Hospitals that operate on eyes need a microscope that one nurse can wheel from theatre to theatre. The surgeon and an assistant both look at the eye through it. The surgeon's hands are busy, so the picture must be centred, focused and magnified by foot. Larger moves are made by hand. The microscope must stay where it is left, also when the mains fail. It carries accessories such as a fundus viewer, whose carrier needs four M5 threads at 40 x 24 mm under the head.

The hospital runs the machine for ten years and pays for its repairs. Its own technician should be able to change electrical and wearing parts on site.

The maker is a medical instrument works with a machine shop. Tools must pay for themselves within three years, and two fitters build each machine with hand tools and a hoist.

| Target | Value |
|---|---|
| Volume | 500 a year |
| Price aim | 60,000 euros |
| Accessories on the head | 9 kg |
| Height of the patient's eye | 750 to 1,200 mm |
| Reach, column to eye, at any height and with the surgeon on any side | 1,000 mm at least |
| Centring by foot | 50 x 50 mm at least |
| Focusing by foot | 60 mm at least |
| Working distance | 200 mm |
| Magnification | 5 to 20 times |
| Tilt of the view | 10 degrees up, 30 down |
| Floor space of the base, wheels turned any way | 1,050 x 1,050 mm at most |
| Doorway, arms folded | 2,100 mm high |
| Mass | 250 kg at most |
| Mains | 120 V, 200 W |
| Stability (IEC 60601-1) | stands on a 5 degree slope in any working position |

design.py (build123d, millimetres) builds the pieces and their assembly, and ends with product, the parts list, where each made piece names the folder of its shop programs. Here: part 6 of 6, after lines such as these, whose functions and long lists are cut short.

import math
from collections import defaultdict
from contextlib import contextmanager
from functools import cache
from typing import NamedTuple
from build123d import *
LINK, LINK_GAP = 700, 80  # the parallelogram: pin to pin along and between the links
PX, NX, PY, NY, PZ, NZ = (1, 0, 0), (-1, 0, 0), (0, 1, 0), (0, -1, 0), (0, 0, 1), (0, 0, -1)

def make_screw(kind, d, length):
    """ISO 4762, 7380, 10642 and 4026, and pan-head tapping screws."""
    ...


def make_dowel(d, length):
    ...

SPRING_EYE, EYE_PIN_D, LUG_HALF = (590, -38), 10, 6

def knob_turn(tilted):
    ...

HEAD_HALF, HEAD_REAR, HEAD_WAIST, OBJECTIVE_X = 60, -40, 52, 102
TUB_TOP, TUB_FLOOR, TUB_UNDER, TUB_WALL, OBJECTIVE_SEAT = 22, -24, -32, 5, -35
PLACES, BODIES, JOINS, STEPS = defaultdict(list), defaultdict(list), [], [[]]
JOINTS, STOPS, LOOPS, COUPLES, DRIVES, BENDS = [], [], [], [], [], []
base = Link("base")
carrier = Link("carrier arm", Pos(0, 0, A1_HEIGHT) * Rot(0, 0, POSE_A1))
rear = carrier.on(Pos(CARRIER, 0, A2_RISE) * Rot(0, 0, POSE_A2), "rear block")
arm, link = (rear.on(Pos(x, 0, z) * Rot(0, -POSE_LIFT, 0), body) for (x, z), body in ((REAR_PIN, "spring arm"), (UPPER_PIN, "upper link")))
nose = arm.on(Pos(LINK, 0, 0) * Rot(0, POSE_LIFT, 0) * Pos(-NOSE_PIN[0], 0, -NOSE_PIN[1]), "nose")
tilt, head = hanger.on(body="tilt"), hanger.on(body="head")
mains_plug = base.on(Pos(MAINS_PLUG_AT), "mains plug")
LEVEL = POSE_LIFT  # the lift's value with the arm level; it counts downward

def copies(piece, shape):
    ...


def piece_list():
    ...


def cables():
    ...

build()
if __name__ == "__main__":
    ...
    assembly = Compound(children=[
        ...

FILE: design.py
        *copies("Button screw M3x8", make_screw("Button", 3, 8)),  # Button screw M3x8
        *copies("Button screw M3x20", make_screw("Button", 3, 20)),  # Button screw M3x20
        *copies("Button screw M4x6", make_screw("Button", 4, 6)),  # Button screw M4x6
        *copies("Button screw M4x8", make_screw("Button", 4, 8)),  # Button screw M4x8
        *copies("Button screw M4x12", make_screw("Button", 4, 12)),  # Button screw M4x12
        *copies("Button screw M4x16", make_screw("Button", 4, 16)),  # Button screw M4x16
        *copies("Button screw M4x25", make_screw("Button", 4, 25)),  # Button screw M4x25
        *copies("Button screw M4x35", make_screw("Button", 4, 35)),  # Button screw M4x35
        *copies("Button screw M4x45", make_screw("Button", 4, 45)),  # Button screw M4x45
        *copies("Button screw M6x12", make_screw("Button", 6, 12)),  # Button screw M6x12
        *copies("Button screw M8x16", make_screw("Button", 8, 16)),  # Button screw M8x16
        *copies("Button screw M8x25", make_screw("Button", 8, 25)),  # Button screw M8x25
        *copies("Button screw M8x35", make_screw("Button", 8, 35)),  # Button screw M8x35
        *copies("Cap screw M2.5x12", make_screw("Cap", 2.5, 12)),  # Cap screw M2.5x12
        *copies("Cap screw M2.5x16", make_screw("Cap", 2.5, 16)),  # Cap screw M2.5x16
        *copies("Cap screw M3x6", make_screw("Cap", 3, 6)),  # Cap screw M3x6
        *copies("Cap screw M3x8", make_screw("Cap", 3, 8)),  # Cap screw M3x8
        *copies("Cap screw M3x10", make_screw("Cap", 3, 10)),  # Cap screw M3x10
        *copies("Cap screw M3x12", make_screw("Cap", 3, 12)),  # Cap screw M3x12
        *copies("Cap screw M3x16", make_screw("Cap", 3, 16)),  # Cap screw M3x16
        *copies("Cap screw M3x60", make_screw("Cap", 3, 60)),  # Cap screw M3x60
        *copies("Cap screw M4x10", make_screw("Cap", 4, 10)),  # Cap screw M4x10
        *copies("Cap screw M4x12", make_screw("Cap", 4, 12)),  # Cap screw M4x12
        *copies("Cap screw M4x25", make_screw("Cap", 4, 25)),  # Cap screw M4x25
        *copies("Cap screw M4x30", make_screw("Cap", 4, 30)),  # Cap screw M4x30
        *copies("Cap screw M5x16", make_screw("Cap", 5, 16)),  # Cap screw M5x16
        *copies("Cap screw M5x25", make_screw("Cap", 5, 25)),  # Cap screw M5x25
        *copies("Cap screw M5x30", make_screw("Cap", 5, 30)),  # Cap screw M5x30
        *copies("Cap screw M5x40", make_screw("Cap", 5, 40)),  # Cap screw M5x40
        *copies("Cap screw M6x12", make_screw("Cap", 6, 12)),  # Cap screw M6x12
        *copies("Cap screw M6x20", make_screw("Cap", 6, 20)),  # Cap screw M6x20
        *copies("Cap screw M8x65", make_screw("Cap", 8, 65)),  # Cap screw M8x65
        *copies("Cap screw M10x40", make_screw("Cap", 10, 40)),  # Cap screw M10x40
        *copies("Cap screw M16x60", make_screw("Cap", 16, 60)),  # Cap screw M16x60
        *copies("Countersunk screw M3x8", make_screw("Countersunk", 3, 8)),  # Countersunk screw M3x8
        *copies("Countersunk screw M3x10", make_screw("Countersunk", 3, 10)),  # Countersunk screw M3x10
        *copies("Countersunk screw M3x14", make_screw("Countersunk", 3, 14)),  # Countersunk screw M3x14
        *copies("Countersunk screw M4x12", make_screw("Countersunk", 4, 12)),  # Countersunk screw M4x12
        *copies("Set screw M3x4", make_screw("Set", 3, 4)),  # Set screw M3x4
        *copies("Set screw M4x6", make_screw("Set", 4, 6)),  # Set screw M4x6
        *copies("Set screw M5x8", make_screw("Set", 5, 8)),  # Set screw M5x8
        *copies("Set screw M5x10", make_screw("Set", 5, 10)),  # Set screw M5x10
        *copies("Tapping screw 4.2x32", make_screw("Tapping", 4.2, 32)),  # Tapping screw 4.2x32
        *copies("Dowel 3x8", make_dowel(3, 8)),  # Dowel 3x8
        *copies("Dowel 4x12", make_dowel(4, 12)),  # Dowel 4x12
        *copies("Dowel 5x55", make_dowel(5, 55)),  # Dowel 5x55
        *copies("Dowel 6x12", make_dowel(6, 12)),  # Dowel 6x12
        *copies("Dowel 8x20", make_dowel(8, 20)),  # Dowel 8x20
        *copies("Dowel 8x24", make_dowel(8, 24)),  # Dowel 8x24
        *copies("Dowel 8x80", make_dowel(8, 80)),  # Dowel 8x80
        *copies("Dowel 10x50", make_dowel(10, 50)),  # Dowel 10x50
        *copies("Dowel 16x55", make_dowel(16, 55)),  # Dowel 16x55
    ])

    product = {
        "name": "Floor-standing microscope for eye surgery",
        "yearly": 500,
        "pieces": piece_list(),
        "bodies": dict(BODIES),
        "joins": JOINS,
        "joints": JOINTS,
        "stops": STOPS,
        "loops": [{"between": [link.body, nose.body], "at": link.at(LINK, 0, 0), "axis": link.to(PY)},
                  {"between": ["gas spring tube", link.body], "at": link.at(SPRING_EYE[0], 0, SPRING_EYE[1]), "axis": link.to(PY)}, *LOOPS],
        "bends": BENDS,
        "couples": COUPLES,
        "drives": DRIVES,
        "tools": [{"on": "Head base-1", "at": head.at(OBJECTIVE_X, 0, OBJECTIVE_SEAT), "payload_kg": 9}],
        "order": STEPS[0],
        # 120 V, 2 A: cord, inlet with filter and fuses, two-pole switch, power supply; earth to the tray's own screw.
        # 24 V, 8.3 A, from the power supply to the control board, and there through three fuses. One of 5 A feeds the brakes of A1 and A2 (1 A each, plugs A1 and A2) and of the lift
        #   (2 x 0.5 A, plug arm), the fan (0.1 A) and the touch screen (0.25 A). Only the release button (plug release), the strips (plug arm) or the grips' buttons (the bus's fifth wire) free the brakes.
        #   One of 3.15 A feeds the light source with its fan (2 A, plug lamp); one the bus (1.5 A, 24 V and RS-485), through a relay that the foot panel's stop key or the controller drops.
        # The bus feeds two motor boards. In the XY unit: X (plug first), Y (plug second), 0.42 A each, display and centring button (plug panel).
        #   In the head: zoom (first, 0.13 A), focus (second, 0.42 A), the grips' buttons and sockets and the light knob (panel), the camera and the accessories' sockets (bus out).
        #   Each motor's lead carries its encoder and its two limit sensors.
        # 5 V, 0.5 A, from a converter on each board: controllers, encoders, display and foot panel (plug panel of the control board).
        "cables": cables(),
        "show": [{"move": {"lift": LEVEL - 10}, "seconds": 1.2},
                 {"move": {"A1": -45, "A2": 70, "A4": -60}, "seconds": 1.8},
                 {"move": {"lift": LEVEL + 14, "tilt knob": round(knob_turn(-14))}, "seconds": 1.2},
                 {"light": True, "seconds": 0.3},
                 {"move": {"X": 28, "Y": -40}, "seconds": 1},
                 {"move": {"focus": -20, "zoom": 9}, "seconds": 1}],
        "spec": {"grams": 224000, "volts": 120, "watts": 200},
    }
